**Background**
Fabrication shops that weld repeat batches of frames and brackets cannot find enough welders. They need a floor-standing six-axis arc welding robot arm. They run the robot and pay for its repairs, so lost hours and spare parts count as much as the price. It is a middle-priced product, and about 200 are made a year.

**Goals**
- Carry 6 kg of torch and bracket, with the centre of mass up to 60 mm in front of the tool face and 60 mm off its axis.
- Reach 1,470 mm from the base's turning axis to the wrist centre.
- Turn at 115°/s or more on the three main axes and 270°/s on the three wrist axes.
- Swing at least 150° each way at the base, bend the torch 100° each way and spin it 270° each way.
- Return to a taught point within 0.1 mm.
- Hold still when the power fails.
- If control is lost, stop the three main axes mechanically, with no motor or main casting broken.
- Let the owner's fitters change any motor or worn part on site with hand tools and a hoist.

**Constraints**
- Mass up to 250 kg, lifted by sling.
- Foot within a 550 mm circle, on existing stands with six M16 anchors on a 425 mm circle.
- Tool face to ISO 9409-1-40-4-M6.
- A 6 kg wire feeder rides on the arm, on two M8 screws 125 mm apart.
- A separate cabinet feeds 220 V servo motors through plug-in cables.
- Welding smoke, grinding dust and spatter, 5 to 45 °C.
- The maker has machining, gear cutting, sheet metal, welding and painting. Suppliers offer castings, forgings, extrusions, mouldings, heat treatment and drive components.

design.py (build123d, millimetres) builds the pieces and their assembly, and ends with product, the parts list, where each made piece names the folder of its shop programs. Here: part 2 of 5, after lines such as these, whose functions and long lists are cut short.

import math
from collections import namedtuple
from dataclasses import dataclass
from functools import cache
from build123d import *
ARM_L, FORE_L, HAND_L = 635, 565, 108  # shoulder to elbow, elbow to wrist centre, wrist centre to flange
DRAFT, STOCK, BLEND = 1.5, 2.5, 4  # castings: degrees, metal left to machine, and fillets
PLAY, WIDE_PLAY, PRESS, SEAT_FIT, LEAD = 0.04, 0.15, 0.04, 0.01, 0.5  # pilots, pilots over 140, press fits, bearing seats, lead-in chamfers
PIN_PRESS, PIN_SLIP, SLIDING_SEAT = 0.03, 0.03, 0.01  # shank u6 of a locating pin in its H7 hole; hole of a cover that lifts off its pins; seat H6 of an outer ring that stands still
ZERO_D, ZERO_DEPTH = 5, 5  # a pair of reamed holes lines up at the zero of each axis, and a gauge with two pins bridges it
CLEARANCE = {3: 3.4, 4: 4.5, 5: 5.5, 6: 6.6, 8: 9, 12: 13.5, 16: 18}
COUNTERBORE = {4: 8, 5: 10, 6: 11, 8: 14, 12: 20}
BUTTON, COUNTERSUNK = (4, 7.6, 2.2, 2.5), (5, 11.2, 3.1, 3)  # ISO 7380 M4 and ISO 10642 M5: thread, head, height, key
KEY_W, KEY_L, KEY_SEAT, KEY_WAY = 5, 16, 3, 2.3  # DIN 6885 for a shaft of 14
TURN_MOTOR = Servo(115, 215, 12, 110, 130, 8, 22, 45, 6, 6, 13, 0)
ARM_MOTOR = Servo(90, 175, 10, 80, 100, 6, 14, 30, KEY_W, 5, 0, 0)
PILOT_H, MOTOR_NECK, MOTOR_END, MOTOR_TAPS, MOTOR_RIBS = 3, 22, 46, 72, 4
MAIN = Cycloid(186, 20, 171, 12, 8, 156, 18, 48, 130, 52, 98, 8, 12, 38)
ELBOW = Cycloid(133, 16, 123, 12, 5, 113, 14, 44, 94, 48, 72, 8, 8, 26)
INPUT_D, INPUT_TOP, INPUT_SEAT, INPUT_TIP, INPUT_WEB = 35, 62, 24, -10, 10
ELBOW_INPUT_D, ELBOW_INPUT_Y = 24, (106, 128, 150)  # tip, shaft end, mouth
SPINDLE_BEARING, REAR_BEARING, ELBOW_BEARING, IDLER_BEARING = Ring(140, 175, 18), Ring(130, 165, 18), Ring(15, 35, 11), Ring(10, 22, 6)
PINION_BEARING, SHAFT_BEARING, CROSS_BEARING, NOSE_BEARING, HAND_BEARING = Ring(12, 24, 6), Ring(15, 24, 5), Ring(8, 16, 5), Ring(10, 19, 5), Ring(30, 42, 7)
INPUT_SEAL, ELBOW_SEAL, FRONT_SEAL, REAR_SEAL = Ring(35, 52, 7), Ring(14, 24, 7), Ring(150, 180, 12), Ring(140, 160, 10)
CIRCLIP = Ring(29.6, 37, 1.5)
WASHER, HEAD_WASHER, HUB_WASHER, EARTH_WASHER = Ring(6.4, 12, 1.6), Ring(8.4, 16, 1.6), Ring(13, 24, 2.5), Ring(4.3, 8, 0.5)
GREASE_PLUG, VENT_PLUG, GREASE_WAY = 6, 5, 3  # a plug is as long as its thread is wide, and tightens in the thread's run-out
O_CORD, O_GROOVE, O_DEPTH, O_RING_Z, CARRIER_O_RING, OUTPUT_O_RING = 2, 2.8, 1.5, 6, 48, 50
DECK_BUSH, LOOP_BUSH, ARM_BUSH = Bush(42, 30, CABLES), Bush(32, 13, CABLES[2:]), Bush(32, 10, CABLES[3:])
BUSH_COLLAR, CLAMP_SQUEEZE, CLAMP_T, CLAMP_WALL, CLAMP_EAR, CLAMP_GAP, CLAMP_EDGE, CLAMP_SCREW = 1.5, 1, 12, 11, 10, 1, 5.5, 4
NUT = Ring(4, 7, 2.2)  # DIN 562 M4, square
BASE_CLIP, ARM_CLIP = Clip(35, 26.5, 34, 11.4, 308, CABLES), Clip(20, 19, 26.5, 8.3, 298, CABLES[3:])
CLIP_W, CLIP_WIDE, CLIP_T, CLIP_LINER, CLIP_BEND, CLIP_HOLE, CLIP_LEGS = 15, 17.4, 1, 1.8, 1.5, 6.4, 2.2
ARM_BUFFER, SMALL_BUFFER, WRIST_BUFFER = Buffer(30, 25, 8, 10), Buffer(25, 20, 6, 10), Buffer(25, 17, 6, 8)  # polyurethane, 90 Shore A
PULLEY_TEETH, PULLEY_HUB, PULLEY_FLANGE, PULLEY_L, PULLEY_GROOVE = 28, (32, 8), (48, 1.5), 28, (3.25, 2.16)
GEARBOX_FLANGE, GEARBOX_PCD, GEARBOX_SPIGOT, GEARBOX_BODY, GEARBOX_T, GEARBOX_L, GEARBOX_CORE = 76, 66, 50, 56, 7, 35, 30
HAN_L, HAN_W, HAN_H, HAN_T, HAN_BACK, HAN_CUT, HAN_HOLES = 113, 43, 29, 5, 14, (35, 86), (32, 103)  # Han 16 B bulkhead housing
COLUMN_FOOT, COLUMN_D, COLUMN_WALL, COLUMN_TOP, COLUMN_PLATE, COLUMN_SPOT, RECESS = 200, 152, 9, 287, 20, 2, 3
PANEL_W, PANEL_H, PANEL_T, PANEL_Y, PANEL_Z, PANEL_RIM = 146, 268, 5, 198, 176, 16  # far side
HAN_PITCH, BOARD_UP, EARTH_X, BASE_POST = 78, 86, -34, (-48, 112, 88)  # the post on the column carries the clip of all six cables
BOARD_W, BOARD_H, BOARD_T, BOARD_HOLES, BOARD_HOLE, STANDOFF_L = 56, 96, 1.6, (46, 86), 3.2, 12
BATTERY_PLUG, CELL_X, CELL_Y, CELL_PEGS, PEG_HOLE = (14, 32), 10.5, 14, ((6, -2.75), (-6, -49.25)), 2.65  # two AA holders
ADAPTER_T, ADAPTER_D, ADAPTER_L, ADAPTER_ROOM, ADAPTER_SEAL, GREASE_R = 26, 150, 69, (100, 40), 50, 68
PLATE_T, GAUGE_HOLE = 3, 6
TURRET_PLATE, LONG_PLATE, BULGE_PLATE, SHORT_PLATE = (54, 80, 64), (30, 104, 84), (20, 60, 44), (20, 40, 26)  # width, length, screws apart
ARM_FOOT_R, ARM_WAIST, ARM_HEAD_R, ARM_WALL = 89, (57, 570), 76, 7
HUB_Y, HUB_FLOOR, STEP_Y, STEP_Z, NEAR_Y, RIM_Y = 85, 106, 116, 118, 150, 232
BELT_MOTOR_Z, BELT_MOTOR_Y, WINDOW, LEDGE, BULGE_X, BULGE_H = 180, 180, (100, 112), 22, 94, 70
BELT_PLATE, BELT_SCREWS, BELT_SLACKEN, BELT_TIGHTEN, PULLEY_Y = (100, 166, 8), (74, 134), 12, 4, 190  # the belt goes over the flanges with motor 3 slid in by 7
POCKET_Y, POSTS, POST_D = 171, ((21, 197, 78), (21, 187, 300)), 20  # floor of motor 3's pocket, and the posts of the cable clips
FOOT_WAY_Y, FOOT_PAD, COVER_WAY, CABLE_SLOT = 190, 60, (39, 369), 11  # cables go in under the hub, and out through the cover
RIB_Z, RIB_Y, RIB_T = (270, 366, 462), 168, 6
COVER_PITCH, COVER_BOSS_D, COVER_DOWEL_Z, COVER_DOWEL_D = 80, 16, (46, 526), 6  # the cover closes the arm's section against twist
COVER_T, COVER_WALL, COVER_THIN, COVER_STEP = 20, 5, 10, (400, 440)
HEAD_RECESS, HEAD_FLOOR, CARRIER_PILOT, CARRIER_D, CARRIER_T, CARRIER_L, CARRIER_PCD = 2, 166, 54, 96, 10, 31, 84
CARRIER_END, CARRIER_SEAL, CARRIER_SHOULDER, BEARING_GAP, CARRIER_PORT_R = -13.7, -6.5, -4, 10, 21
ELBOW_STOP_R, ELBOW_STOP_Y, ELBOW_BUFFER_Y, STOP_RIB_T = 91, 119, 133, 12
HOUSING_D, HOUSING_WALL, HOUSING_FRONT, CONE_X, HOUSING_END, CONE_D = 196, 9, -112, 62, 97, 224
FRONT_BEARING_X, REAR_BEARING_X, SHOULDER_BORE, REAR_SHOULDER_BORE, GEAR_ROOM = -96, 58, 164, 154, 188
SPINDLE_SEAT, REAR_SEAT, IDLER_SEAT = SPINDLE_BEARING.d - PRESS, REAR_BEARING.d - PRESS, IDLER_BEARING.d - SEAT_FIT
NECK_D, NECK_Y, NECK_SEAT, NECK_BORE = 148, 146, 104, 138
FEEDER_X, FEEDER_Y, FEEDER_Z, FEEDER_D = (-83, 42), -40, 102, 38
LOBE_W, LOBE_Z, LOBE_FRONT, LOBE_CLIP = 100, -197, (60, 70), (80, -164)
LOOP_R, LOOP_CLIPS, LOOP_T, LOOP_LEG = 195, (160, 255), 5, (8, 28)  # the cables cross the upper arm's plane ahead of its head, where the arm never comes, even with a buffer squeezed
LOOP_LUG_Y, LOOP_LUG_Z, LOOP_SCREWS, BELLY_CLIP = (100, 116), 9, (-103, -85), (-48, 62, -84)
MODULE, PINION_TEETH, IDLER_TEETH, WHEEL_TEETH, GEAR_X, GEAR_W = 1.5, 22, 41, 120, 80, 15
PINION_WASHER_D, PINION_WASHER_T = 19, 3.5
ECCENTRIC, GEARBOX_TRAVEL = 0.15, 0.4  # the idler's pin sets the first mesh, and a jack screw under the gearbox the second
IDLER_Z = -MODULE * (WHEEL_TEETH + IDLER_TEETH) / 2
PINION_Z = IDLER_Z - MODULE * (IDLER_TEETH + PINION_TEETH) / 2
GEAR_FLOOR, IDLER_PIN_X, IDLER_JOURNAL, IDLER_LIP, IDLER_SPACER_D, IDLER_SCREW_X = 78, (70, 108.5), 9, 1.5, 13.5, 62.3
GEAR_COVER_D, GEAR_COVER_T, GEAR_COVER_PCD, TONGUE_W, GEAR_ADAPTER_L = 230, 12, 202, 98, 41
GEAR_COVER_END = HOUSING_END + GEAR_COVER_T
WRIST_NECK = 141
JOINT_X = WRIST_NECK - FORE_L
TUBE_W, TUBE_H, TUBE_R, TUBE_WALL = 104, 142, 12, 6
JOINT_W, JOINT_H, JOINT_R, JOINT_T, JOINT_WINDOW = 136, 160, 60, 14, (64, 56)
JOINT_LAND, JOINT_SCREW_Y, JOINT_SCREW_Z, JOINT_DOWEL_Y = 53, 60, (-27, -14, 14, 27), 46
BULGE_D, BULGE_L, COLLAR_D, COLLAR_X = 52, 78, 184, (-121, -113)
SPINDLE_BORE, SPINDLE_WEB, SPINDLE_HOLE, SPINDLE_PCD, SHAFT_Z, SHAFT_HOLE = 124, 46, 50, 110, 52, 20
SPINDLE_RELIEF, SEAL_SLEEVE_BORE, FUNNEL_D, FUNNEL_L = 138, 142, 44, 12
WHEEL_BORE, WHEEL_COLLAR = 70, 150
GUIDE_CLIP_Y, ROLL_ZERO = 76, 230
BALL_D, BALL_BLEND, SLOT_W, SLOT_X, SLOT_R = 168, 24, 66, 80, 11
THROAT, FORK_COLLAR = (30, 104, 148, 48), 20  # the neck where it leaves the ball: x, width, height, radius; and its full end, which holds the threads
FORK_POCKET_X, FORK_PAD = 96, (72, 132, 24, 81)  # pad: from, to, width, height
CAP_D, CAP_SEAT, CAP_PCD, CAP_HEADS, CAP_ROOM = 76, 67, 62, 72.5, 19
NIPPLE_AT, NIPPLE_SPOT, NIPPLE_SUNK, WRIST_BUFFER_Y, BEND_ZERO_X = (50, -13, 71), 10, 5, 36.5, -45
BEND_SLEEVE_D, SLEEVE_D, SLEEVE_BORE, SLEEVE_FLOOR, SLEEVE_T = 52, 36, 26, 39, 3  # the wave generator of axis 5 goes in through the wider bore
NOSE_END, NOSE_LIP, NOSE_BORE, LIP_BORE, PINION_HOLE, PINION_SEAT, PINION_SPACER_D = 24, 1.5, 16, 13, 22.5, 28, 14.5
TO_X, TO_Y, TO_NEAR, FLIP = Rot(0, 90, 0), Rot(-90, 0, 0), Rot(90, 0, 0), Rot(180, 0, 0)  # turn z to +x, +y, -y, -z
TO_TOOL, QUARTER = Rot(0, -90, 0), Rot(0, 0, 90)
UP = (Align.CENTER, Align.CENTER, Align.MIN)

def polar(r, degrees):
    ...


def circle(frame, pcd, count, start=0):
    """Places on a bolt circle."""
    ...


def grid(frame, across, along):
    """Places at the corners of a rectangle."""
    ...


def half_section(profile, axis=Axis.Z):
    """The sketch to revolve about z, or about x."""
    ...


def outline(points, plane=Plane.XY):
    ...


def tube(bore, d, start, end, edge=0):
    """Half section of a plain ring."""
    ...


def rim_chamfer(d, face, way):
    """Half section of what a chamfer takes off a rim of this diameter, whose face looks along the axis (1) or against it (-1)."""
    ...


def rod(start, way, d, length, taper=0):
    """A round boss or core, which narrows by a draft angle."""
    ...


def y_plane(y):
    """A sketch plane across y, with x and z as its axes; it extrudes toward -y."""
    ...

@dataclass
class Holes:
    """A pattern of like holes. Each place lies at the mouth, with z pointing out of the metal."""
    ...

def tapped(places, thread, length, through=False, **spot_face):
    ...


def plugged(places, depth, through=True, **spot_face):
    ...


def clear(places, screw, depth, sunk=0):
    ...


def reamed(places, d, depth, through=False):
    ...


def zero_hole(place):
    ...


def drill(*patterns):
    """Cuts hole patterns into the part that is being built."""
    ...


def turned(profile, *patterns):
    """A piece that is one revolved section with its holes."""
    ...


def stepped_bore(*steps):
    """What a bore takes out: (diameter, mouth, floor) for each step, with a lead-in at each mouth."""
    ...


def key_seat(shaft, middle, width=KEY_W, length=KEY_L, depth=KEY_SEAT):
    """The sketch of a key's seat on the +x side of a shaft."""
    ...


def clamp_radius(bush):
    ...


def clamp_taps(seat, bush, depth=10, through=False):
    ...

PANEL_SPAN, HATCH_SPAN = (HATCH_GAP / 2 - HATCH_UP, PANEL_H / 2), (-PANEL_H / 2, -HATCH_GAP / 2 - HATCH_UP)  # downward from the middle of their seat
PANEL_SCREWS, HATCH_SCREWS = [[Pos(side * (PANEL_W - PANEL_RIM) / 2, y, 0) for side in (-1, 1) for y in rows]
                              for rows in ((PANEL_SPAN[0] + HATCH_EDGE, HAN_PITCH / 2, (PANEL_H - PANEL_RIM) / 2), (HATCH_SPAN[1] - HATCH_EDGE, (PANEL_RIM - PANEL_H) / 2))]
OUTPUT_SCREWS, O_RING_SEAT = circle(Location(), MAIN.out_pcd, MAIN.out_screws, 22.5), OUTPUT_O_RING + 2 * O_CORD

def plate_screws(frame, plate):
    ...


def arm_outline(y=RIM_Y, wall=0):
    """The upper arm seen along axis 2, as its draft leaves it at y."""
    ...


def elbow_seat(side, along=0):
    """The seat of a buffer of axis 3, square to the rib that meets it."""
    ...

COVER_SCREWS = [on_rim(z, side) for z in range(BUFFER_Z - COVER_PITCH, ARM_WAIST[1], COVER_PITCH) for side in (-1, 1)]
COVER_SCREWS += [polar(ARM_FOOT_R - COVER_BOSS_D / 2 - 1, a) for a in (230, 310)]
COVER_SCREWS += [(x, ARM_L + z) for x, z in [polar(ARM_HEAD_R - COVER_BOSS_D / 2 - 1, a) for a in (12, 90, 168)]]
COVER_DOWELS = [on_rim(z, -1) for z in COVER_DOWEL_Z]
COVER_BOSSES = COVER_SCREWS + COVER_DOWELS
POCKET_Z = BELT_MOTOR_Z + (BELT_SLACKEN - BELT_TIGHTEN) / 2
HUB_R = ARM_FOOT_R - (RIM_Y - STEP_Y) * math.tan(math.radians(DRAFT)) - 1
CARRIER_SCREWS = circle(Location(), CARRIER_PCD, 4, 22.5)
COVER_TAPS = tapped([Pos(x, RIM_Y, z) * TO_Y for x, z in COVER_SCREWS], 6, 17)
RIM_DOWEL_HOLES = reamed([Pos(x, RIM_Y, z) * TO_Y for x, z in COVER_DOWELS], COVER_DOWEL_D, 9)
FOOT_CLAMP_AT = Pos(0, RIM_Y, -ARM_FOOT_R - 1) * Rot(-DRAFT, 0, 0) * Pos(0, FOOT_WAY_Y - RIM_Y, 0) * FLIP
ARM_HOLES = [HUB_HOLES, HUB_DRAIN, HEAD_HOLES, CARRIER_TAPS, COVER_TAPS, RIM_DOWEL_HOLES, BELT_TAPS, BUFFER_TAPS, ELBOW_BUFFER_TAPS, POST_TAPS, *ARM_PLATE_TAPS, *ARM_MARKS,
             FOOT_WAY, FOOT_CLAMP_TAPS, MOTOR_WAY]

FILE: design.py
@cache
def arm_body(stock=0):
    with BuildPart() as body:
        extrude(arm_outline(), amount=RIM_Y - STEP_Y, taper=DRAFT)
        with BuildSketch(Plane.YZ):  # only the part round the shoulder keeps this depth
            Polygon((STEP_Y - 1, STEP_Z - 8), (NEAR_Y, STEP_Z + 12), (NEAR_Y, 2 * ARM_L), (STEP_Y - 1, 2 * ARM_L), align=None)
        extrude(amount=ARM_L, both=True, mode=Mode.SUBTRACT)
        fillet(body.edges().filter_by_position(Axis.Y, NEAR_Y - 0.1, NEAR_Y + 0.1).filter_by_position(Axis.Z, BELT_MOTOR_Z, 2 * ARM_L), BLEND)
        add(rod((0, STEP_Y, 0), (0, -1, 0), 2 * HUB_R, STEP_Y - HUB_Y + stock, DRAFT))
        with BuildSketch(y_plane(RIM_Y)):  # bulge beside the plug of motor 3
            with Locations((BULGE_X, BELT_MOTOR_Z)):
                Rectangle(BULGE_H - 10, BULGE_H, align=(Align.MAX, Align.CENTER))
            fillet(vertices().group_by(Axis.Y)[-1], 22)
            with Locations((0, -ARM_FOOT_R - 1)):  # and the pad of the cable clamp
                RectangleRounded(FOOT_PAD, FOOT_PAD / 2, BLEND, align=(Align.CENTER, Align.MIN))
        extrude(amount=RIM_Y - NEAR_Y, taper=DRAFT)
        seats = [(elbow_seat(side, side * end * (SMALL_BUFFER.d / 2 + 3)) * Pos(0, NEAR_Y - ELBOW_BUFFER_Y, 0)).position for side in (-1, 1) for end in (-1, 1)]
        extrude(outline([(p.X, p.Z) for p in seats], y_plane(NEAR_Y)), amount=NEAR_Y - ELBOW_STOP_Y, taper=DRAFT)  # carries the elbow's buffers
    return body.part


@cache
def arm_room(stock=0):
    """The channel that opens to the far side, less its ribs, ledges and bosses, with the motor's pocket and the hollow of the bulge."""
    floor, pocket_back = NEAR_Y + ARM_WALL, POCKET_Y + ARM_WALL
    with BuildPart() as room:
        extrude(arm_outline(wall=ARM_WALL), amount=RIM_Y - floor, taper=DRAFT)
        add(rod((0, floor, 0), (0, -1, 0), 2 * (ARM_FOOT_R - ARM_WALL - 4), floor - HUB_FLOOR - STOCK, DRAFT))
        add(rod((0, 0, 0), (0, 0, -1), FOOT_PAD, LOOP_BUSH.length).moved(FOOT_CLAMP_AT), mode=Mode.SUBTRACT)
        with BuildSketch(y_plane(NEAR_Y)):
            for k, (z0, z1) in enumerate(zip(RIB_Z, RIB_Z[1:])):
                run = 2 * ARM_WAIST[0] + 20
                with Locations((0, (z0 + z1) / 2)):
                    Rectangle(math.hypot(run, z1 - z0) + 20, RIB_T + 2, rotation=(-1) ** k * math.degrees(math.atan2(z1 - z0, run)))
        extrude(amount=NEAR_Y - RIB_Y, mode=Mode.SUBTRACT)
        for x, y, z in POSTS + tuple((x, RIM_Y, z) for x, z in COVER_BOSSES):
            add(rod((x, y, z), (0, -1, 0), POST_D if y < RIM_Y else COVER_BOSS_D + 1, y - HUB_FLOOR, -1), mode=Mode.SUBTRACT)
        with BuildSketch(y_plane(NEAR_Y)):  # walls of the pocket, which keep fingers from the belt
            with Locations((0, POCKET_Z)):
                Rectangle(2 * ARM_FOOT_R, WINDOW[1] + 2 * LEDGE)
        extrude(amount=NEAR_Y - pocket_back, mode=Mode.SUBTRACT)
        with BuildSketch(y_plane(NEAR_Y)):  # ledges for the belt motor plate
            with Locations(*[(0, POCKET_Z + side * (WINDOW[1] + LEDGE) / 2) for side in (-1, 1)]):
                Rectangle(WINDOW[0], LEDGE)
        extrude(amount=NEAR_Y - BELT_MOTOR_Y - stock, mode=Mode.SUBTRACT)
        add(rod((0, NEAR_Y, ARM_L), (0, 1, 0), CARRIER_D + 8, HEAD_FLOOR + stock - NEAR_Y, 2 * DRAFT), mode=Mode.SUBTRACT)
        with BuildSketch(y_plane(NEAR_Y)):  # the pocket, which widens into the bulge
            with Locations((0, POCKET_Z)):
                RectangleRounded(WINDOW[0] + 10, WINDOW[1] - 2, 8)
            with Locations((BULGE_X - ARM_WALL - 3, BELT_MOTOR_Z)):
                RectangleRounded(BULGE_H - 20, BULGE_H - 2 * ARM_WALL - 6, 14, align=(Align.MAX, Align.CENTER))
        extrude(amount=NEAR_Y - POCKET_Y)
        with BuildSketch(y_plane(POCKET_Y)):  # the motor's flange goes through its floor
            with Locations((0, POCKET_Z)):
                RectangleRounded(WINDOW[0] - 4, WINDOW[1] - 2, 8)
        extrude(amount=-ARM_WALL)
        with BuildSketch(y_plane(pocket_back)):  # the bulge is hollow, under the boss of a cover screw
            with Locations((BULGE_X - ARM_WALL - 3, BELT_MOTOR_Z)):
                RectangleRounded(BULGE_H - 20, BULGE_H - 2 * ARM_WALL - 6, 14, align=(Align.MAX, Align.CENTER))
        extrude(amount=pocket_back - RIM_Y + COVER_TAPS.depth + 4)
    return room.part


def make_upper_arm():
    with BuildPart() as arm:
        add(arm_body())
        add(arm_room(), mode=Mode.SUBTRACT)
        add(stepped_bore((MAIN.out, 0, -RECESS)).moved(Pos(0, HUB_Y, 0) * TO_NEAR), mode=Mode.SUBTRACT)  # centres on reducer 2
        add(rod((0, HUB_Y + RECESS, 0), (0, 1, 0), O_RING_SEAT, O_DEPTH), mode=Mode.SUBTRACT)
        add(stepped_bore((ELBOW.out, 0, -HEAD_RECESS)).moved(Pos(0, NEAR_Y, ARM_L) * TO_NEAR), mode=Mode.SUBTRACT)  # centres on reducer 3
        add(stepped_bore((CARRIER_PILOT, HEAD_FLOOR, NEAR_Y)).moved(Pos(0, 0, ARM_L) * TO_Y), mode=Mode.SUBTRACT)
        drill(*ARM_HOLES)
    return arm.part


COVER_HOLES = [Holes([Pos(x, RIM_Y + height, z) * TO_Y for x, z in COVER_SCREWS if (z < COVER_STEP[1]) == (height == COVER_T)], CLEARANCE[6], height, sink=COUNTERBORE[6] + 1, sunk=height - COVER_WALL)
               for height in (COVER_T, COVER_THIN)]
COVER_DOWEL_HOLES = [reamed([place * FLIP], COVER_DOWEL_D + PIN_SLIP, height, True) for place, height in zip(RIM_DOWEL_HOLES.places, (COVER_T, COVER_THIN))]
COVER_CLAMP_AT = Pos(COVER_WAY[0], RIM_Y + COVER_T, COVER_WAY[1]) * TO_Y
COVER_CLAMP_TAPS = clamp_taps(COVER_CLAMP_AT, ARM_BUSH, ARM_BUSH.length, True)


def cover_side(wall=0):
    """The cover seen from the rear: deep over the cables and the motor's pulley, shallow above."""
    low, high = -2 * ARM_FOOT_R, 2 * ARM_L
    return outline([(NEAR_Y, low), (RIM_Y + COVER_T - wall, low), (RIM_Y + COVER_T - wall, COVER_STEP[0] + 24), (RIM_Y + COVER_THIN - wall, COVER_STEP[1] + 24),
                    (RIM_Y + COVER_THIN - wall, high), (NEAR_Y, high)], Plane.YZ)


@cache
def cover_body():
    with BuildPart() as body:
        extrude(arm_outline(), amount=-COVER_T, taper=2 * DRAFT)
        extrude(cover_side(), amount=ARM_L, both=True, mode=Mode.INTERSECT)
    return body.part


@cache
def cover_room():
    with BuildPart() as room:
        extrude(arm_outline(wall=ARM_WALL), amount=-COVER_T, taper=2 * DRAFT)
        extrude(cover_side(COVER_WALL), amount=ARM_L, both=True, mode=Mode.INTERSECT)
        for places, d in ((COVER_SCREWS, COVER_BOSS_D + 2), (COVER_DOWELS, COVER_BOSS_D - 2)):
            add([rod((x, RIM_Y + COVER_T, z), (0, -1, 0), d, COVER_T, DRAFT) for x, z in places], mode=Mode.SUBTRACT)
        add(rod((0, 0, 0), (0, 0, -1), 2 * clamp_radius(ARM_BUSH) + 2, ARM_BUSH.length, 2 * DRAFT).moved(COVER_CLAMP_AT), mode=Mode.SUBTRACT)
    return room.part


def make_arm_cover():
    with BuildPart() as cover:
        add(cover_body())
        add(cover_room(), mode=Mode.SUBTRACT)
        with BuildSketch(Plane(COVER_CLAMP_AT)):  # the cables come out through the slot when the cover is taken off
            Circle(ARM_BUSH.hole / 2)
            Rectangle(ARM_FOOT_R / 2, CABLE_SLOT, align=(Align.MIN, Align.CENTER))
        extrude(amount=-COVER_T, mode=Mode.SUBTRACT)
        drill(*COVER_HOLES, *COVER_DOWEL_HOLES, COVER_CLAMP_TAPS)
    return cover.part


# ================================================================ elbow housing
HOUSING_FACE = Pos(HOUSING_END, 0, 0) * TO_X  # its first axis points down
NECK_AT = Pos(0, NECK_SEAT, 0) * TO_Y
COVER_SCREWS_4 = circle(Location(), GEAR_COVER_PCD, 8, 22.5) + [Pos(-PINION_Z, side * 36, 0) for side in (-1, 1)]
COVER_DOWEL = Pos(-GEAR_COVER_PCD / 2, 0, 0)
GEAR_COVER_TAPS = tapped([HOUSING_FACE * p for p in COVER_SCREWS_4], 5, 11)
HOUSING_DOWEL = reamed([HOUSING_FACE * COVER_DOWEL], 5, 9)
IDLER_PIN_HOLE = reamed([Pos(GEAR_FLOOR, ECCENTRIC, IDLER_Z) * TO_X], IDLER_BEARING.bore, GEAR_FLOOR - IDLER_PIN_X[0] + 1)
IDLER_LOCK_HOLE = Holes([Pos(IDLER_SCREW_X - 1, ECCENTRIC, IDLER_Z) * TO_TOOL], CLEARANCE[5], IDLER_PIN_X[0] - IDLER_SCREW_X, cone=COUNTERSUNK[1] + 2)
NECK_TAPS = tapped(circle(NECK_AT, ELBOW.pcd, ELBOW.screws, 15), ELBOW.screw, 16)
FEEDER_TAPS = tapped([Pos(x, FEEDER_Y, FEEDER_Z) for x in FEEDER_X], 8, 12)
SIDE_TAPS = plugged([Pos(x, 0, 0) * Rot(a, 0, 0) * Pos(0, -HOUSING_D / 2, 0) * TO_NEAR for x in (-56, 28) for a in (-4, 8)], HOUSING_WALL + 1)  # grease goes in here
DRAIN_TAP = plugged([Pos(GEAR_X + GEAR_W / 2, 0, LOBE_Z) * FLIP], HOUSING_WALL)  # and comes out under the pinion
LOBE_TAP = tapped([Pos(LOBE_CLIP[0], LOBE_W / 2 + 2, 0) * Rot(-DRAFT, 0, 0) * Pos(0, 0, LOBE_CLIP[1]) * TO_Y], 6, 10)  # far side
BELLY_TAP = tapped([Pos(BELLY_CLIP) * FLIP], 6, 10)
LOOP_PLACES = [Pos(x, sum(LOOP_LUG_Y) / 2, 0) for x in LOOP_SCREWS]
LOOP_TAPS = tapped([Pos(0, 0, LOOP_LUG_Z) * p for p in LOOP_PLACES], 6, 2 * LOOP_LUG_Z + STOCK, True)
HOSE_TAPS = tapped([Pos(x, 0, 0) * Rot(a, 0, 0) * Pos(0, -HOUSING_D / 2, 0) * TO_NEAR for x in (-92, 2) for a in (-13, 13)], 4, 4.5)
NECK_DEPTH = ELBOW.up + 2
NECK_PORT = plugged([Pos(0, NECK_SEAT - NECK_DEPTH + 1, -NECK_D / 2) * FLIP], (NECK_D - ELBOW.spigot) / 2 + 10, through=False)  # old grease comes out of the back of reducer 3
NECK_MARK = reamed([Pos(0, NECK_Y - 2 * ZERO_D, NECK_D / 2)], ZERO_D, (NECK_D - NECK_BORE) / 2, True)  # axis 3 is zeroed with the forearm square to the upper arm
HOUSING_HOLES = [GEAR_COVER_TAPS, HOUSING_DOWEL, IDLER_PIN_HOLE, IDLER_LOCK_HOLE, NECK_TAPS, NECK_PORT, NECK_MARK, FEEDER_TAPS, SIDE_TAPS, HOSE_TAPS, DRAIN_TAP, LOBE_TAP, BELLY_TAP, LOOP_TAPS]
FRONT_SHOULDER = FRONT_BEARING_X + SPINDLE_BEARING.width
FRONT_BORES = [(FRONT_SEAL.d / 2 + 1, HOUSING_FRONT), (FRONT_SEAL.d / 2, HOUSING_FRONT + 1), (FRONT_SEAL.d / 2, HOUSING_FRONT + FRONT_SEAL.width),
               (SPINDLE_SEAT / 2 + LEAD, HOUSING_FRONT + FRONT_SEAL.width), (SPINDLE_SEAT / 2, HOUSING_FRONT + FRONT_SEAL.width + LEAD),
               (SPINDLE_SEAT / 2, FRONT_SHOULDER), (SHOULDER_BORE / 2, FRONT_SHOULDER)]
REAR_BORES = [(GEAR_ROOM / 2, HOUSING_END), (GEAR_ROOM / 2, GEAR_FLOOR), (REAR_SEAT / 2 + LEAD, GEAR_FLOOR), (REAR_SEAT / 2, GEAR_FLOOR - LEAD),
              (REAR_SEAT / 2, REAR_BEARING_X), (REAR_SHOULDER_BORE / 2, REAR_BEARING_X)]
GEAR_POCKETS = [(z, MODULE * (teeth + 2) + 6) for z, teeth in ((IDLER_Z, IDLER_TEETH), (PINION_Z, PINION_TEETH))]
WASHER_ROOM = (PINION_WASHER_D + 7, GEAR_X - PINION_WASHER_T - 1.5)  # diameter and floor


@cache
def housing_body(stock=0):
    with BuildPart() as lobe:  # round the gears of axis 4
        extrude(outline([(LOBE_FRONT[0] - 6, 0), (LOBE_FRONT[0], -HOUSING_D / 2), (LOBE_FRONT[1], LOBE_Z), (HOUSING_END, LOBE_Z), (HOUSING_END, 0)], Plane.XZ), amount=LOBE_W, both=True)
        with BuildSketch(Plane.YZ):
            Trapezoid(LOBE_W + 4, -LOBE_Z, 90 - DRAFT, align=(Align.CENTER, Align.MIN), rotation=180)
            fillet(vertices().group_by(Axis.Y)[0], 16)
        extrude(amount=HOUSING_END, mode=Mode.INTERSECT)
    with BuildPart() as body:
        revolve(half_section([(0, HOUSING_FRONT), (HOUSING_D / 2, HOUSING_FRONT), (HOUSING_D / 2, CONE_X), (CONE_D / 2, HOUSING_END), (0, HOUSING_END)], Axis.X), Axis.X)
        add(rod((0, 0, 0), (0, 1, 0), NECK_D, NECK_Y))
        fillet(body.edges(Select.NEW), BLEND)
        add([rod((x, FEEDER_Y, HOUSING_D / 4), (0, 0, 1), FEEDER_D + 6, FEEDER_Z + stock - HOUSING_D / 4, 2 * DRAFT) for x in FEEDER_X])
        fillet(body.edges(Select.NEW), BLEND)
        add(lobe.part)
        with BuildSketch():  # rib that meets the elbow's buffers
            Polygon((-NECK_D / 4, 0), (-NECK_D / 4, NECK_Y), (-ELBOW_STOP_R - 14, NECK_Y), (-ELBOW_STOP_R - 14, 0), align=None)
        extrude(amount=STOP_RIB_T / 2, both=True, taper=3 * DRAFT)
        with BuildSketch():  # lug of the loop bracket, clear of the tool that turns the front rim
            with Locations((HOUSING_FRONT + STOCK, LOOP_LUG_Y[1])):
                Rectangle(NECK_D / 2, NECK_D / 4, align=(Align.MIN, Align.MAX))
        extrude(amount=LOOP_LUG_Z + STOCK, both=True, taper=DRAFT)
        add(rod(BELLY_CLIP, (0, 0, 1), POST_D, POST_D, -2 * DRAFT))
    return body.part


@cache
def housing_room():
    inside, lip = HOUSING_D / 2 - HOUSING_WALL, SHOULDER_BORE / 2
    seat, rear_seat, rear_lip = SPINDLE_BEARING.d / 2 - STOCK, REAR_BEARING.d / 2 - STOCK, REAR_SHOULDER_BORE / 2
    with BuildPart() as room:
        revolve(half_section([(0, HOUSING_FRONT), (seat, HOUSING_FRONT), (seat, FRONT_SHOULDER - STOCK), (lip, FRONT_SHOULDER - STOCK), (lip, FRONT_SHOULDER + 8),
                              (inside, FRONT_SHOULDER + 16), (inside, REAR_BEARING_X - 16), (rear_lip, REAR_BEARING_X - 6), (rear_lip, REAR_BEARING_X + STOCK),
                              (rear_seat, REAR_BEARING_X + STOCK), (rear_seat, GEAR_FLOOR + STOCK), (seat, GEAR_FLOOR + STOCK), (seat, HOUSING_END), (0, HOUSING_END)], Axis.X), Axis.X)
        with Locations(((FRONT_SHOULDER + REAR_BEARING_X) / 2, NECK_SEAT - NECK_DEPTH - 10, 0)):  # floor under reducer 3
            Box(REAR_BEARING_X - FRONT_SHOULDER - 8, NECK_D, NECK_D, align=(Align.CENTER, Align.MIN, Align.CENTER), mode=Mode.SUBTRACT)
        add([rod((x, FEEDER_Y, FEEDER_Z - 24), (0, 0, 1), FEEDER_D - 14, 20) for x in FEEDER_X[1:]], mode=Mode.SUBTRACT)
    return room.part


def make_elbow_housing():
    with BuildPart() as housing:
        add(housing_body())
        add(housing_room(), mode=Mode.SUBTRACT)
        for bores in (FRONT_BORES, REAR_BORES):
            revolve(half_section([(0, bores[0][1]), *bores, (0, bores[-1][1])], Axis.X), Axis.X, mode=Mode.SUBTRACT)
        add([rod((GEAR_FLOOR, 0, z), (1, 0, 0), d, HOUSING_END - GEAR_FLOOR) for z, d in GEAR_POCKETS], mode=Mode.SUBTRACT)
        add(rod((GEAR_FLOOR, 0, PINION_Z), (-1, 0, 0), WASHER_ROOM[0], GEAR_FLOOR - WASHER_ROOM[1]), mode=Mode.SUBTRACT)
        neck = [(0, NECK_Y - NECK_SEAT), (NECK_BORE / 2, NECK_Y - NECK_SEAT), (NECK_BORE / 2, 0), (ELBOW.spigot / 2, 0, LEAD), (ELBOW.spigot / 2, -NECK_DEPTH), (0, -NECK_DEPTH)]
        add(Solid.revolve(half_section(neck), 360, Axis.Z).moved(NECK_AT), mode=Mode.SUBTRACT)
        with BuildSketch(Plane.XY.offset(LOOP_LUG_Z)):  # seat of the loop bracket
            SlotCenterPoint((HOUSING_FRONT, sum(LOOP_LUG_Y) / 2), (LOOP_SCREWS[1], sum(LOOP_LUG_Y) / 2), LOOP_LUG_Y[1] - LOOP_LUG_Y[0])
        extrude(amount=2 * STOCK, mode=Mode.SUBTRACT)
        drill(*HOUSING_HOLES)
    return housing.part


LOOP_CLIP_TAPS = tapped([Pos(-LOOP_R - ARM_CLIP.screw_x, y, 0) * FLIP for y in LOOP_CLIPS[::-1]], 6, LOOP_T, True)


def loop_bracket_blank():
    near, far, end = LOOP_LUG_Y[0] + LEAD, LOOP_LUG_Y[1] - LEAD, LOOP_CLIPS[1] + CLIP_W / 2
    inner, outer = LOOP_LEG[0] - LOOP_R, -LOOP_LEG[1] - LOOP_R
    with BuildSketch() as blank:
        with BuildLine():
            Polyline((LOOP_SCREWS[1], far), (HOUSING_FRONT - 10, far), (inner, NECK_Y), (inner, end), (outer, end), (outer, NECK_Y), (inner, near), (LOOP_SCREWS[1], near))
            CenterArc((LOOP_SCREWS[1], (near + far) / 2), (far - near) / 2, -90, 180)
        make_face()
        fillet(blank.vertices().filter_by_position(Axis.X, outer, HOUSING_FRONT), 6)
        with Locations(*LOOP_PLACES):
            Circle(CLEARANCE[6] / 2, mode=Mode.SUBTRACT)
    return blank.sketch


def make_loop_bracket():
    """It carries the cables of motors 4 to 6 past the upper arm's head, to the loop on the far side of its cover"""
    with BuildPart() as bracket:
        extrude(loop_bracket_blank(), amount=LOOP_T, dir=(0, 0, 1))
        drill(LOOP_CLIP_TAPS)
    return bracket.part


# ================================================================ forearm
SPINDLE_FACE = Pos(GEAR_X, 0, 0) * TO_X
SPINDLE_SCREWS, SPINDLE_DOWEL = circle(Location(), SPINDLE_PCD, 6, 30), Pos(*polar(SPINDLE_PCD / 2, 60), 0)
SHAFT_PLACES = [Pos(side * SHAFT_Z, 0, 0) for side in (-1, 1)]
JOINT_SCREWS = [Pos(z, side * JOINT_SCREW_Y, 0) for z in JOINT_SCREW_Z for side in (-1, 1)]
JOINT_DOWELS = [Pos(0, JOINT_DOWEL_Y, 0), Pos(12, -JOINT_DOWEL_Y, 0)]
SPINDLE_TAPS = tapped([SPINDLE_FACE * p for p in SPINDLE_SCREWS], 6, 18)
SPINDLE_DOWEL_HOLE = reamed([SPINDLE_FACE * SPINDLE_DOWEL], 6, 11)
SPINDLE_SHAFT_HOLES = Holes([SPINDLE_FACE * p for p in SHAFT_PLACES], SHAFT_HOLE - 1, GEAR_X - SPINDLE_WEB)
JOINT_FACE = Pos(JOINT_X, 0, 0) * TO_X
JOINT_HOLES = clear([JOINT_FACE * p * FLIP for p in JOINT_SCREWS], 5, JOINT_T + 1)
JOINT_DOWEL_HOLES = reamed([JOINT_FACE * p * FLIP for p in JOINT_DOWELS], 6, 9)
JOINT_SHAFT_HOLES = Holes([JOINT_FACE * p * FLIP for p in SHAFT_PLACES], SHAFT_HOLE, JOINT_T + 1)
FOREARM_HOLES = [SPINDLE_TAPS, SPINDLE_DOWEL_HOLE, SPINDLE_SHAFT_HOLES, JOINT_HOLES, JOINT_DOWEL_HOLES, JOINT_SHAFT_HOLES]
SPINDLE_R, REAR_R, SLEEVE_R = (SPINDLE_BEARING.bore + SEAT_FIT) / 2, (REAR_BEARING.bore + SEAT_FIT) / 2, (SEAL_SLEEVE_BORE + 2 * PRESS) / 2
SPINDLE = [(REAR_R - 1, GEAR_X), (REAR_R, GEAR_X - 1), (REAR_R, REAR_BEARING_X - 2), (SPINDLE_RELIEF / 2, REAR_BEARING_X - 6), (SPINDLE_RELIEF / 2, FRONT_SHOULDER + 5),
           (SPINDLE_R, FRONT_SHOULDER + 1), (SPINDLE_R, FRONT_BEARING_X - 1), (SLEEVE_R, FRONT_BEARING_X - 3), (SLEEVE_R, COLLAR_X[1]), (COLLAR_D / 2, COLLAR_X[1])]

def tube_section(x, wall=0):
    """The forearm's section; its narrow sides are roofed for draft."""
    w, h = TUBE_W / 2 - wall, TUBE_H / 2 - wall
    roof = w * math.tan(math.radians(DRAFT))
    with BuildSketch(Plane.YZ.offset(x)) as section:
        Polygon((0, -h), (w, roof - h), (w, h - roof), (0, h), (-w, h - roof), (-w, roof - h), align=None)
        fillet([v for v in section.vertices() if abs(v.X) > 1], TUBE_R - wall)
    return section.sketch


def oval(x, width, height, radius):
    with BuildSketch(Plane.YZ.offset(x)) as section:
        RectangleRounded(width, height, radius)
    return section.sketch


def joint_flange():
    """Its back is roofed for draft."""
    low, ridge = JOINT_X + JOINT_T + LEAD, JOINT_X + JOINT_T + LEAD + JOINT_W / 2 * math.tan(math.radians(DRAFT))
    with BuildPart() as flange:
        extrude(oval(JOINT_X, JOINT_W, JOINT_H, JOINT_R), amount=2 * JOINT_T)
        extrude(outline([(JOINT_X, -JOINT_W / 2), (low, -JOINT_W / 2), (ridge, 0), (low, JOINT_W / 2), (JOINT_X, JOINT_W / 2)]), amount=JOINT_H, both=True, mode=Mode.INTERSECT)
    return flange.part


@cache
def forearm_body(stock=0):
    with BuildPart() as body:
        extrude(tube_section(JOINT_X), amount=COLLAR_X[0] - JOINT_X + 4)
        add(joint_flange())
        for side in (-1, 1):  # bulges over the drive shafts
            with Locations((JOINT_X, 0, side * (JOINT_H - BULGE_D - 2) / 2)):
                add(Solid.revolve(half_section([(0, 0), (BULGE_D / 2, 0), (BULGE_D / 2 - 1, BULGE_L - 14), (BULGE_D / 4, BULGE_L), (0, BULGE_L)], Axis.X), 360, Axis.X))
        spindle = [(r + stock, x) for r, x in SPINDLE[:-1]] + SPINDLE[-1:]
        revolve(half_section([(0, GEAR_X), *spindle, (COLLAR_D / 2, COLLAR_X[0] + 2), (0, COLLAR_X[0] - 2)], Axis.X), Axis.X)
    return body.part


@cache
def forearm_room():
    with BuildPart() as throat:
        extrude(tube_section(COLLAR_X[0] - 10, TUBE_WALL), amount=30)
        revolve(half_section(tube(0, SPINDLE_BORE, COLLAR_X[0] - 10, 0), Axis.X), Axis.X, mode=Mode.INTERSECT)
    with BuildPart() as funnels:  # lead the drive shafts into the web
        with Locations(*[Pos(SPINDLE_WEB, 0, 0) * TO_X * p for p in SHAFT_PLACES]):
            Cone(FUNNEL_D / 2, SHAFT_HOLE / 2 - 2, FUNNEL_L, align=UP)
        revolve(half_section(tube(0, SPINDLE_BORE, 0, GEAR_X), Axis.X), Axis.X, mode=Mode.INTERSECT)
    with BuildPart() as room:
        extrude(tube_section(JOINT_X + JOINT_T, TUBE_WALL), amount=COLLAR_X[0] - 10 - JOINT_X - JOINT_T)
        add([throat.part, funnels.part])
        revolve(half_section([(0, COLLAR_X[1]), (SPINDLE_BORE / 2, COLLAR_X[1]), (SPINDLE_BORE / 2, SPINDLE_WEB), (SPINDLE_HOLE / 2, SPINDLE_WEB),
                              (SPINDLE_HOLE / 2, GEAR_X), (0, GEAR_X)], Axis.X), Axis.X)
        extrude(oval(JOINT_X, *JOINT_WINDOW, 20), amount=JOINT_T + 1)
    return room.part


def make_forearm():
    with BuildPart() as forearm:
        add(forearm_body())
        add(forearm_room(), mode=Mode.SUBTRACT)
        with Locations(*[Rot(a, 0, 0) * Pos(JOINT_X + JOINT_T, JOINT_LAND, 0) for a in (0, 180)]):  # lands for the screw heads
            Box(JOINT_T, JOINT_W / 2, JOINT_H, align=(Align.MIN, Align.MIN, Align.CENTER), mode=Mode.SUBTRACT)
        revolve(half_section(rim_chamfer(COLLAR_D, COLLAR_X[1], 1), Axis.X), Axis.X, mode=Mode.SUBTRACT)
        drill(*FOREARM_HOLES)
    return forearm.part


SEAL_SLEEVE = [(SEAL_SLEEVE_BORE / 2, COLLAR_X[1], 1), (FRONT_SEAL.bore / 2, COLLAR_X[1]), (FRONT_SEAL.bore / 2, FRONT_BEARING_X, 1), (SEAL_SLEEVE_BORE / 2, FRONT_BEARING_X)]


def make_seal_sleeve():
    """The hard, ground track of the front seal, and the front bearing's shoulder"""
    return turned(SEAL_SLEEVE)


# ================================================================ wrist fork
CHEEKS, CHEEK_BORES = [Location(), FLIP], [BEND_SLEEVE_D, SLEEVE_D]  # the cheek of axis 5 and that of axis 6
FORK_FACE = Pos(WRIST_NECK, 0, 0) * TO_X
CAP_SCREWS = circle(Location(), CAP_PCD, 6, 30)
FORK_TAPS = tapped([FORK_FACE * p for p in JOINT_SCREWS], 5, 13)
FORK_DOWEL_HOLES = reamed([FORK_FACE * p for p in JOINT_DOWELS], 6, 9)
CASE_SCREWS = circle(Location(), CAP_PCD, 6)[1:]  # they hold reducer 5 when the cap is off; the drive shaft takes the place of a sixth
CHEEK_HOLES = clear([Pos(0, 0, CAP_SEAT) * p for p in CASE_SCREWS], 4, CAP_SEAT - SLOT_W / 2)
CHEEK_TAPS = [tapped([cheek * Pos(0, 0, CAP_SEAT) * p for p in CAP_SCREWS], 4, 12) for cheek in CHEEKS]
NIPPLE_TAPS = [plugged([cheek * Pos(NIPPLE_AT) * Pos(0, 0, NIPPLE_SUNK)], NIPPLE_AT[2] + NIPPLE_SUNK - SHAFT_Z, through=False, sink=NIPPLE_SPOT, sunk=NIPPLE_SUNK)
               for cheek in CHEEKS]  # grease goes through the pinion's bearing to the mitre gears
WRIST_BUFFER_TAPS = tapped([Pos(SLOT_X, side * WRIST_BUFFER_Y, 0) * TO_TOOL for side in (-1, 1)], WRIST_BUFFER.stud, 10)
FORK_MARK = Holes([Pos(BEND_ZERO_X, 0, -FORK_PAD[3]) * FLIP], ZERO_D, FORK_PAD[3] - SLOT_W / 2, sink=NIPPLE_SPOT, sunk=FORK_PAD[3] - CAP_SEAT, reamed=True)  # a pin goes through it into the hand
PAD_TAPS = tapped([cheek * Pos(x, 0, FORK_PAD[3]) for cheek in CHEEKS for x in (FORK_PAD[0] + 8, FORK_PAD[1] - 10)], 4, 8)  # torch hose clamp
PAD_MIDDLE_TAPS = tapped([cheek * Pos(FORK_PAD[0] + 21, 0, FORK_PAD[3]) for cheek in CHEEKS], 6, 9)
FORK_HOLES = [FORK_TAPS, FORK_DOWEL_HOLES, CHEEK_HOLES, *CHEEK_TAPS, *NIPPLE_TAPS, WRIST_BUFFER_TAPS, FORK_MARK, PAD_TAPS, PAD_MIDDLE_TAPS]


@cache
def fork_body():
    collar = oval(WRIST_NECK - FORK_COLLAR, JOINT_W, JOINT_H, JOINT_R)
    with BuildPart() as body:
        Sphere(BALL_D / 2, rotation=(0, 90, 0))
        loft([oval(*THROAT), collar], ruled=True)
        fillet(body.edges(Select.NEW), BALL_BLEND)
        extrude(collar, amount=FORK_COLLAR)
        with BuildSketch(Plane.XZ):
            with Locations(((FORK_PAD[0] + FORK_PAD[1]) / 2, 0)):
                Rectangle(FORK_PAD[1] - FORK_PAD[0], 2 * (FORK_PAD[3] + STOCK))
        extrude(amount=FORK_PAD[2] / 2, both=True, taper=2 * DRAFT)
    return body.part


def fork_slot(less=0):
    with BuildSketch(Plane.XZ) as slot:
        with Locations((SLOT_X - less, 0)):
            RectangleRounded(2 * BALL_D, SLOT_W - 2 * less, SLOT_R, align=(Align.MAX, Align.CENTER))
    return slot.sketch


def fork_pocket():
    return Solid.extrude(oval(FORK_POCKET_X, *JOINT_WINDOW, 20).face(), (WRIST_NECK - FORK_POCKET_X, 0, 0))


def make_wrist_fork():
    with BuildPart() as fork:
        add(fork_body())
        extrude(fork_slot(), amount=BALL_D, both=True, mode=Mode.SUBTRACT)
        add(fork_pocket(), mode=Mode.SUBTRACT)
        for cheek, sleeve in zip(CHEEKS, CHEEK_BORES):
            add(rod((sum(FORK_PAD[:2]) / 2, 0, FORK_PAD[3]), (0, 0, 1), FORK_PAD[1] - FORK_PAD[0] + 10, 2 * STOCK).moved(cheek), mode=Mode.SUBTRACT)  # the pad's face
            seat = [(0, 0), (sleeve / 2, 0), (sleeve / 2, CAP_SEAT, LEAD), (CAP_D / 2 + 0.2, CAP_SEAT), (CAP_D / 2 + 0.2, BALL_D), (0, BALL_D)]
            add(Solid.revolve(half_section(seat), 360, Axis.Z).moved(cheek), mode=Mode.SUBTRACT)
            bore = [(0, 0), (PINION_HOLE / 2, 0), (PINION_HOLE / 2, PINION_SEAT), (PINION_BEARING.d / 2, PINION_SEAT), (PINION_BEARING.d / 2, WRIST_NECK - LEAD),
                    (PINION_BEARING.d / 2 + LEAD, WRIST_NECK), (0, WRIST_NECK)]
            add(Solid.revolve(half_section(bore, Axis.X), 360, Axis.X).moved(cheek * Pos(0, 0, SHAFT_Z)), mode=Mode.SUBTRACT)
        drill(*FORK_HOLES)
    return fork.part


# ================================================================ plates
HANS = [Pos(0, k * HAN_PITCH, PANEL_T) * QUARTER for k in (0, 1)]
HAN_TAPS = tapped([p for han in HANS for p in grid(han, *HAN_HOLES)], 4, PANEL_T, True)
EARTH_TAP = tapped([Pos(EARTH_X, HAN_PITCH / 2, 0) * FLIP], 4, PANEL_T, True)
STANDOFFS = grid(Pos(0, -BOARD_UP, 0) * FLIP * QUARTER, *BOARD_HOLES)
STANDOFF_HOLES = clear(STANDOFFS, 3, PANEL_T)


def panel_blank(span, screws, sockets=()):
    with BuildSketch() as blank:
        with Locations((0, sum(span) / 2)):
            RectangleRounded(PANEL_W, span[1] - span[0], 7)
        for socket in sockets:
            with Locations((0, socket.position.Y)):
                RectangleRounded(*HAN_CUT[::-1], 2, mode=Mode.SUBTRACT)
        with Locations(*screws):
            Circle(CLEARANCE[5] / 2, mode=Mode.SUBTRACT)
    return blank.sketch


def make_connector_panel():
    with BuildPart() as panel:
        extrude(panel_blank(PANEL_SPAN, PANEL_SCREWS, HANS), amount=PANEL_T)
        drill(HAN_TAPS, EARTH_TAP)
    return panel.part


def make_battery_hatch():
    """It comes off alone, with the encoders' cells on its back, and lays the drain of reducer 1 open."""
    with BuildPart() as hatch:
        extrude(panel_blank(HATCH_SPAN, HATCH_SCREWS), amount=PANEL_T)
        drill(STANDOFF_HOLES)
    return hatch.part


def make_battery_board():
    with BuildPart() as board:
        with BuildSketch():
            Rectangle(BOARD_W, BOARD_H)
            with GridLocations(*BOARD_HOLES, 2, 2):
                Circle(BOARD_HOLE / 2, mode=Mode.SUBTRACT)
            with Locations((-CELL_X, CELL_Y), (CELL_X, CELL_Y)), Locations(*CELL_PEGS):
                Circle(PEG_HOLE / 2, mode=Mode.SUBTRACT)
        extrude(amount=BOARD_T)
    return board.part


def reference_blank(plate):
    """A level stands on the turret's plate; the others have a hole for a gauge."""
    with BuildSketch() as blank:
        RectangleRounded(*plate[:2], 2)
        if plate != TURRET_PLATE:
            Circle(GAUGE_HOLE / 2, mode=Mode.SUBTRACT)
        with Locations(*plate_screws(Location(), plate)):
            Circle(CLEARANCE[4] / 2, mode=Mode.SUBTRACT)
    return blank.sketch


def reference_plate(size):
    with BuildPart() as plate:
        extrude(reference_blank(size), amount=PLATE_T)
    return plate.part


def make_turret_reference_plate():
    return reference_plate(TURRET_PLATE)


def make_long_reference_plate():
    return reference_plate(LONG_PLATE)


def make_bulge_reference_plate():
    return reference_plate(BULGE_PLATE)


def make_short_reference_plate():
    return reference_plate(SHORT_PLATE)


# ================================================================ cable clamps: two like halves, drawn together round the head of a bush and then screwed down
def clamp_blank(bush):
    r = clamp_radius(bush)
    with BuildSketch() as blank:
        with Locations((0, CLAMP_GAP / 2)):
            Rectangle(2 * r, CLAMP_EAR - CLAMP_GAP / 2, align=(Align.CENTER, Align.MIN))
            Rectangle(2 * (r - CLAMP_EDGE) - NUT.d - LEAD, r - CLAMP_GAP / 2, align=(Align.CENTER, Align.MIN))  # its sides keep the nuts from turning
        fillet(blank.vertices().group_by(Axis.Y)[-1], CLAMP_WALL)
        Circle(r - CLAMP_WALL, mode=Mode.SUBTRACT)
    return blank.sketch


def clamp_holes(bush):
    """For the screw that holds it down, and for the two that draw it up."""
    r = clamp_radius(bush) - CLAMP_EDGE
    return [clear([Pos(0, r, CLAMP_T)], CLAMP_SCREW, CLAMP_T), clear([Pos(side * r, CLAMP_EAR, CLAMP_T / 2) * TO_Y for side in (-1, 1)], CLAMP_SCREW, CLAMP_EAR)]


def clamp_half(bush):
    with BuildPart() as half:
        extrude(clamp_blank(bush), amount=CLAMP_T)
        drill(*clamp_holes(bush))
    return half.part


def make_deck_clamp():
    return clamp_half(DECK_BUSH)


def make_cable_clamp():
    return clamp_half(LOOP_BUSH)


# ================================================================ motor adapter of axes 1 and 2
def motor_screws(frame, servo):
    return circle(frame, servo.pcd, 4, 45)


PILOT_FLOOR = ADAPTER_L - PILOT_H - 1
ADAPTER = [(MAIN.spigot / 2, 0, 1), (MAIN.flange / 2, 0, LEAD), (MAIN.flange / 2, ADAPTER_T, LEAD), ((ADAPTER_D - WIDE_PLAY) / 2, ADAPTER_T), ((ADAPTER_D - WIDE_PLAY) / 2, ADAPTER_L, 1),
           (TURN_MOTOR.pilot / 2, ADAPTER_L, LEAD), (TURN_MOTOR.pilot / 2, PILOT_FLOOR), (INPUT_SEAL.d / 2, PILOT_FLOOR, 1), (INPUT_SEAL.d / 2, ADAPTER_SEAL),
           (INPUT_D / 2 + 4, ADAPTER_SEAL), (INPUT_D / 2 + 4, ADAPTER_ROOM[1]), (ADAPTER_ROOM[0] / 2, ADAPTER_ROOM[1]), (ADAPTER_ROOM[0] / 2, MAIN.up + 1), (MAIN.spigot / 2, MAIN.up + 1)]
GREASE_HOLES = plugged(circle(Pos(0, 0, ADAPTER_L), 2 * GREASE_R, 2, 90), ADAPTER_L - MAIN.up - 1)
ADAPTER_HOLES = [clear(circle(Pos(0, 0, ADAPTER_T), MAIN.pcd, MAIN.screws, 15), MAIN.screw, ADAPTER_T),
                 tapped(motor_screws(Pos(0, 0, ADAPTER_L), TURN_MOTOR), TURN_MOTOR.screw, 16), GREASE_HOLES]


def make_motor_adapter():
    return turned(ADAPTER, *ADAPTER_HOLES)


# ================================================================ belt drive of axis 3
BELT_PLATE_TAPS = tapped(motor_screws(Pos(0, 0, BELT_PLATE[2]), ARM_MOTOR), ARM_MOTOR.screw, BELT_PLATE[2], True)


def belt_plate_blank(stock=0):
    """Its slots let the motor slide to tighten the belt."""
    with BuildSketch() as blank:
        RectangleRounded(*BELT_PLATE[:2], 8)
        Circle(ARM_MOTOR.pilot / 2 - stock, mode=Mode.SUBTRACT)
        with GridLocations(*BELT_SCREWS, 2, 2):
            SlotCenterToCenter(BELT_SLACKEN + BELT_TIGHTEN, CLEARANCE[6], rotation=90, mode=Mode.SUBTRACT)
    return blank.sketch


def make_belt_motor_plate():
    with BuildPart() as plate:
        extrude(belt_plate_blank(), amount=BELT_PLATE[2])
        drill(BELT_PLATE_TAPS)
    return plate.part


CARRIER_BEARINGS = (CARRIER_SHOULDER, CARRIER_SHOULDER + ELBOW_BEARING.width + BEARING_GAP)  # 21 apart, so the belt's 310 N put 600 N on the outer one
CLIP_Z, CARRIER_SEAT = CARRIER_BEARINGS[1] + ELBOW_BEARING.width, ELBOW_BEARING.d + SLIDING_SEAT
CLIP_GROOVE = (CIRCLIP.d, CLIP_Z, CLIP_Z + CIRCLIP.width + 0.1)  # DIN 472
O_RING_STEP = NEAR_Y + HEAD_RECESS + O_DEPTH - HEAD_FLOOR  # squeezes the O-ring on reducer 3, which keeps its grease from the belt
CARRIER = [(ELBOW_SEAL.d / 2, CARRIER_END, LEAD), (CARRIER_O_RING / 2, CARRIER_END, 0.3), (CARRIER_O_RING / 2, O_RING_STEP),
           ((CARRIER_PILOT - PLAY) / 2, O_RING_STEP, LEAD), ((CARRIER_PILOT - PLAY) / 2, 0), (CARRIER_D / 2, 0, LEAD),
           (CARRIER_D / 2, CARRIER_T, LEAD), (CARRIER_O_RING / 2, CARRIER_T), (CARRIER_O_RING / 2, CARRIER_L, LEAD), (CARRIER_SEAT / 2, CARRIER_L, LEAD),
           (CARRIER_SEAT / 2, CARRIER_SHOULDER), (ELBOW_BEARING.d / 2 - 3, CARRIER_SHOULDER), (ELBOW_BEARING.d / 2 - 3, CARRIER_SHOULDER - 1), (ELBOW_SEAL.d / 2 - 1.5, CARRIER_SHOULDER - 1),
           (ELBOW_SEAL.d / 2 - 1.5, CARRIER_SEAL), (ELBOW_SEAL.d / 2, CARRIER_SEAL)]
CARRIER_SCREW_HOLES = clear([Pos(0, 0, CARRIER_T) * p for p in CARRIER_SCREWS], 5, CARRIER_T)
HEAD_SCREW_WAYS = Holes(circle(Pos(0, 0, CARRIER_T), ELBOW.out_pcd, ELBOW.out_screws), HEAD_WASHER.d + 1, CARRIER_T)  # it comes off over the screws that hold the forearm
PORT_SIDE, PORT_L = Rot(0, 0, 67.5), CARRIER_D / 2 - CARRIER_PORT_R - 1  # fresh grease goes through these two holes into reducer 3
CARRIER_PORT = plugged([PORT_SIDE * Pos(CARRIER_D / 2, 0, CARRIER_T / 2) * TO_X], PORT_L, through=False)
CARRIER_WAY = Holes([PORT_SIDE * Pos(CARRIER_PORT_R, 0, CARRIER_END) * FLIP], GREASE_WAY, CARRIER_T / 2 - CARRIER_END, False)


def make_bearing_carrier():
    with BuildPart() as carrier:
        revolve(half_section(CARRIER), Axis.Z)
        revolve(half_section(tube(0, *CLIP_GROOVE)), Axis.Z, mode=Mode.SUBTRACT)
        drill(CARRIER_SCREW_HOLES, HEAD_SCREW_WAYS, CARRIER_PORT, CARRIER_WAY)
    return carrier.part


HUB_FIT, ELBOW_JOURNAL = (ARM_MOTOR.shaft - PLAY) / 2, (ELBOW_BEARING.bore + SEAT_FIT) / 2
SEAL_TRACK = (ELBOW_INPUT_Y[2] + LEAD, HEAD_FLOOR + CARRIER_SHOULDER - 1)  # hardened and ground
ELBOW_COLLAR = (HEAD_FLOOR + CARRIER_SHOULDER + ELBOW_BEARING.width, HEAD_FLOOR + CARRIER_BEARINGS[1])
ELBOW_PULLEY_Y = PULLEY_Y + PULLEY_HUB[1]  # this pulley has its hub outward
ELBOW_SHAFT_END = ELBOW_PULLEY_Y + PULLEY_L
ELBOW_SHAFT = [(0, ELBOW_INPUT_Y[1]), (HUB_FIT, ELBOW_INPUT_Y[1], LEAD), (HUB_FIT, ELBOW_INPUT_Y[2]), (ELBOW_SEAL.bore / 2, SEAL_TRACK[0]), (ELBOW_SEAL.bore / 2, SEAL_TRACK[1]),
               (ELBOW_JOURNAL, SEAL_TRACK[1] + 1), (ELBOW_JOURNAL, ELBOW_COLLAR[0]), (ELBOW_BEARING.bore / 2 + 2.5, ELBOW_COLLAR[0]), (ELBOW_BEARING.bore / 2 + 2.5, ELBOW_COLLAR[1]),
               (ELBOW_JOURNAL, ELBOW_COLLAR[1]), (ELBOW_JOURNAL, ELBOW_PULLEY_Y, 0.3), (HUB_FIT, ELBOW_PULLEY_Y), (HUB_FIT, ELBOW_SHAFT_END, LEAD), (0, ELBOW_SHAFT_END)]
ELBOW_KEYS = ((ELBOW_INPUT_Y[1] + ELBOW_INPUT_Y[2]) / 2 + 1, ELBOW_SHAFT_END - KEY_L / 2 - 1.5)
ELBOW_SHAFT_TAP = tapped([Pos(0, 0, ELBOW_INPUT_Y[1]) * FLIP], 4, 8)


def make_elbow_shaft():
    with BuildPart() as shaft:
        revolve(half_section(ELBOW_SHAFT), Axis.Z)
        for middle in ELBOW_KEYS:
            extrude(key_seat(ARM_MOTOR.shaft, middle), amount=KEY_W, mode=Mode.SUBTRACT)
        drill(ELBOW_SHAFT_TAP)
    return shaft.part


# ================================================================ gears of axis 4; z is the distance behind axis 3, and x points down
GEAR_END = GEAR_X + GEAR_W
REAR_SEAL_X = GEAR_COVER_END - REAR_SEAL.width - LEAD
COVER_FACE, GEARBOX_AT = Pos(0, 0, GEAR_COVER_END), Pos(-PINION_Z, 0, GEAR_COVER_END)
GEARBOX_SCREWS = circle(Location(), GEARBOX_PCD, 4, 45)
GEAR_COVER_SCREWS = clear([COVER_FACE * p for p in COVER_SCREWS_4], 5, GEAR_COVER_T, 5.5)
GEAR_COVER_MIDDLE = HOUSING_END + GEAR_COVER_T / 2
JACK_TAP = tapped([Pos(TONGUE_W / 2 - PINION_Z, 0, GEAR_COVER_MIDDLE) * TO_X], 6, (TONGUE_W - GEARBOX_SPIGOT) / 2, True)
GEAR_COVER_HOLES = [GEAR_COVER_SCREWS, reamed([COVER_FACE * COVER_DOWEL], 5, GEAR_COVER_T, True),
                    reamed([COVER_FACE * Pos(-IDLER_Z, ECCENTRIC, 0)], IDLER_JOURNAL, GEAR_COVER_T, True), JACK_TAP,
                    zero_hole(Rot(0, 0, ROLL_ZERO) * Pos(GEAR_COVER_D / 2, 0, GEAR_COVER_MIDDLE) * TO_X),
                    tapped([GEARBOX_AT * p for p in GEARBOX_SCREWS], 4, GEAR_COVER_T, True), tapped(motor_screws(GEARBOX_AT, ARM_MOTOR), ARM_MOTOR.screw, GEAR_COVER_T, True)]


def gear_cover_blank(stock=0):
    with BuildSketch() as blank:
        Circle(GEAR_COVER_D / 2)
        RectangleRounded(TONGUE_W / 2 - PINION_Z, TONGUE_W, 6, align=(Align.MIN, Align.CENTER))
        Circle(WHEEL_COLLAR / 2, mode=Mode.SUBTRACT)
        with Locations((-PINION_Z, 0)):
            SlotCenterToCenter(GEARBOX_TRAVEL, GEARBOX_SPIGOT - 2 * stock, mode=Mode.SUBTRACT)
    return blank.sketch


def make_gear_cover():
    with BuildPart() as cover:
        extrude(Pos(0, 0, HOUSING_END) * gear_cover_blank(), amount=GEAR_COVER_T)
        revolve(half_section([(0, REAR_SEAL_X), (REAR_SEAL.d / 2, REAR_SEAL_X), (REAR_SEAL.d / 2, GEAR_COVER_END - LEAD), (REAR_SEAL.d / 2 + LEAD, GEAR_COVER_END),
                              (0, GEAR_COVER_END)]), Axis.Z, mode=Mode.SUBTRACT)
        drill(*GEAR_COVER_HOLES)
    return cover.part


GEARBOX_ROOM = [(GEARBOX_FLANGE / 2 + LEAD, 0), (GEARBOX_FLANGE / 2, LEAD), (GEARBOX_FLANGE / 2, GEAR_ADAPTER_L - PILOT_H - 1), (ARM_MOTOR.pilot / 2, GEAR_ADAPTER_L - PILOT_H - 1),
                (ARM_MOTOR.pilot / 2, GEAR_ADAPTER_L - LEAD), (ARM_MOTOR.pilot / 2 + LEAD, GEAR_ADAPTER_L)]
GEARBOX_HOUSING_HOLES = clear(motor_screws(Pos(0, 0, GEAR_ADAPTER_L), ARM_MOTOR), ARM_MOTOR.screw, GEAR_ADAPTER_L)


def gearbox_housing_outline():
    with BuildSketch() as square:
        RectangleRounded(TONGUE_W, TONGUE_W, 6)
    return square.sketch


def make_gearbox_housing():
    with BuildPart() as housing:
        extrude(gearbox_housing_outline(), amount=GEAR_ADAPTER_L)
        revolve(half_section([(0, 0), *GEARBOX_ROOM, (0, GEAR_ADAPTER_L)]), Axis.Z, mode=Mode.SUBTRACT)
        drill(GEARBOX_HOUSING_HOLES)
    return housing.part


def tip(teeth):
    return MODULE * (teeth + 2) / 2


PINION_BORE = ARM_MOTOR.shaft
PINION = [(PINION_BORE / 2, GEAR_X, LEAD), (tip(PINION_TEETH), GEAR_X), (tip(PINION_TEETH), GEAR_END), (PINION_BORE / 2, GEAR_END, LEAD)]
PINION_WASHER_X = GEAR_X - PINION_WASHER_T
PINION_WASHER = tube(0, PINION_WASHER_D, PINION_WASHER_X, GEAR_X)
PINION_WASHER_HOLE = Holes([Pos(0, 0, PINION_WASHER_X) * FLIP], CLEARANCE[5], PINION_WASHER_T, cone=COUNTERSUNK[1])
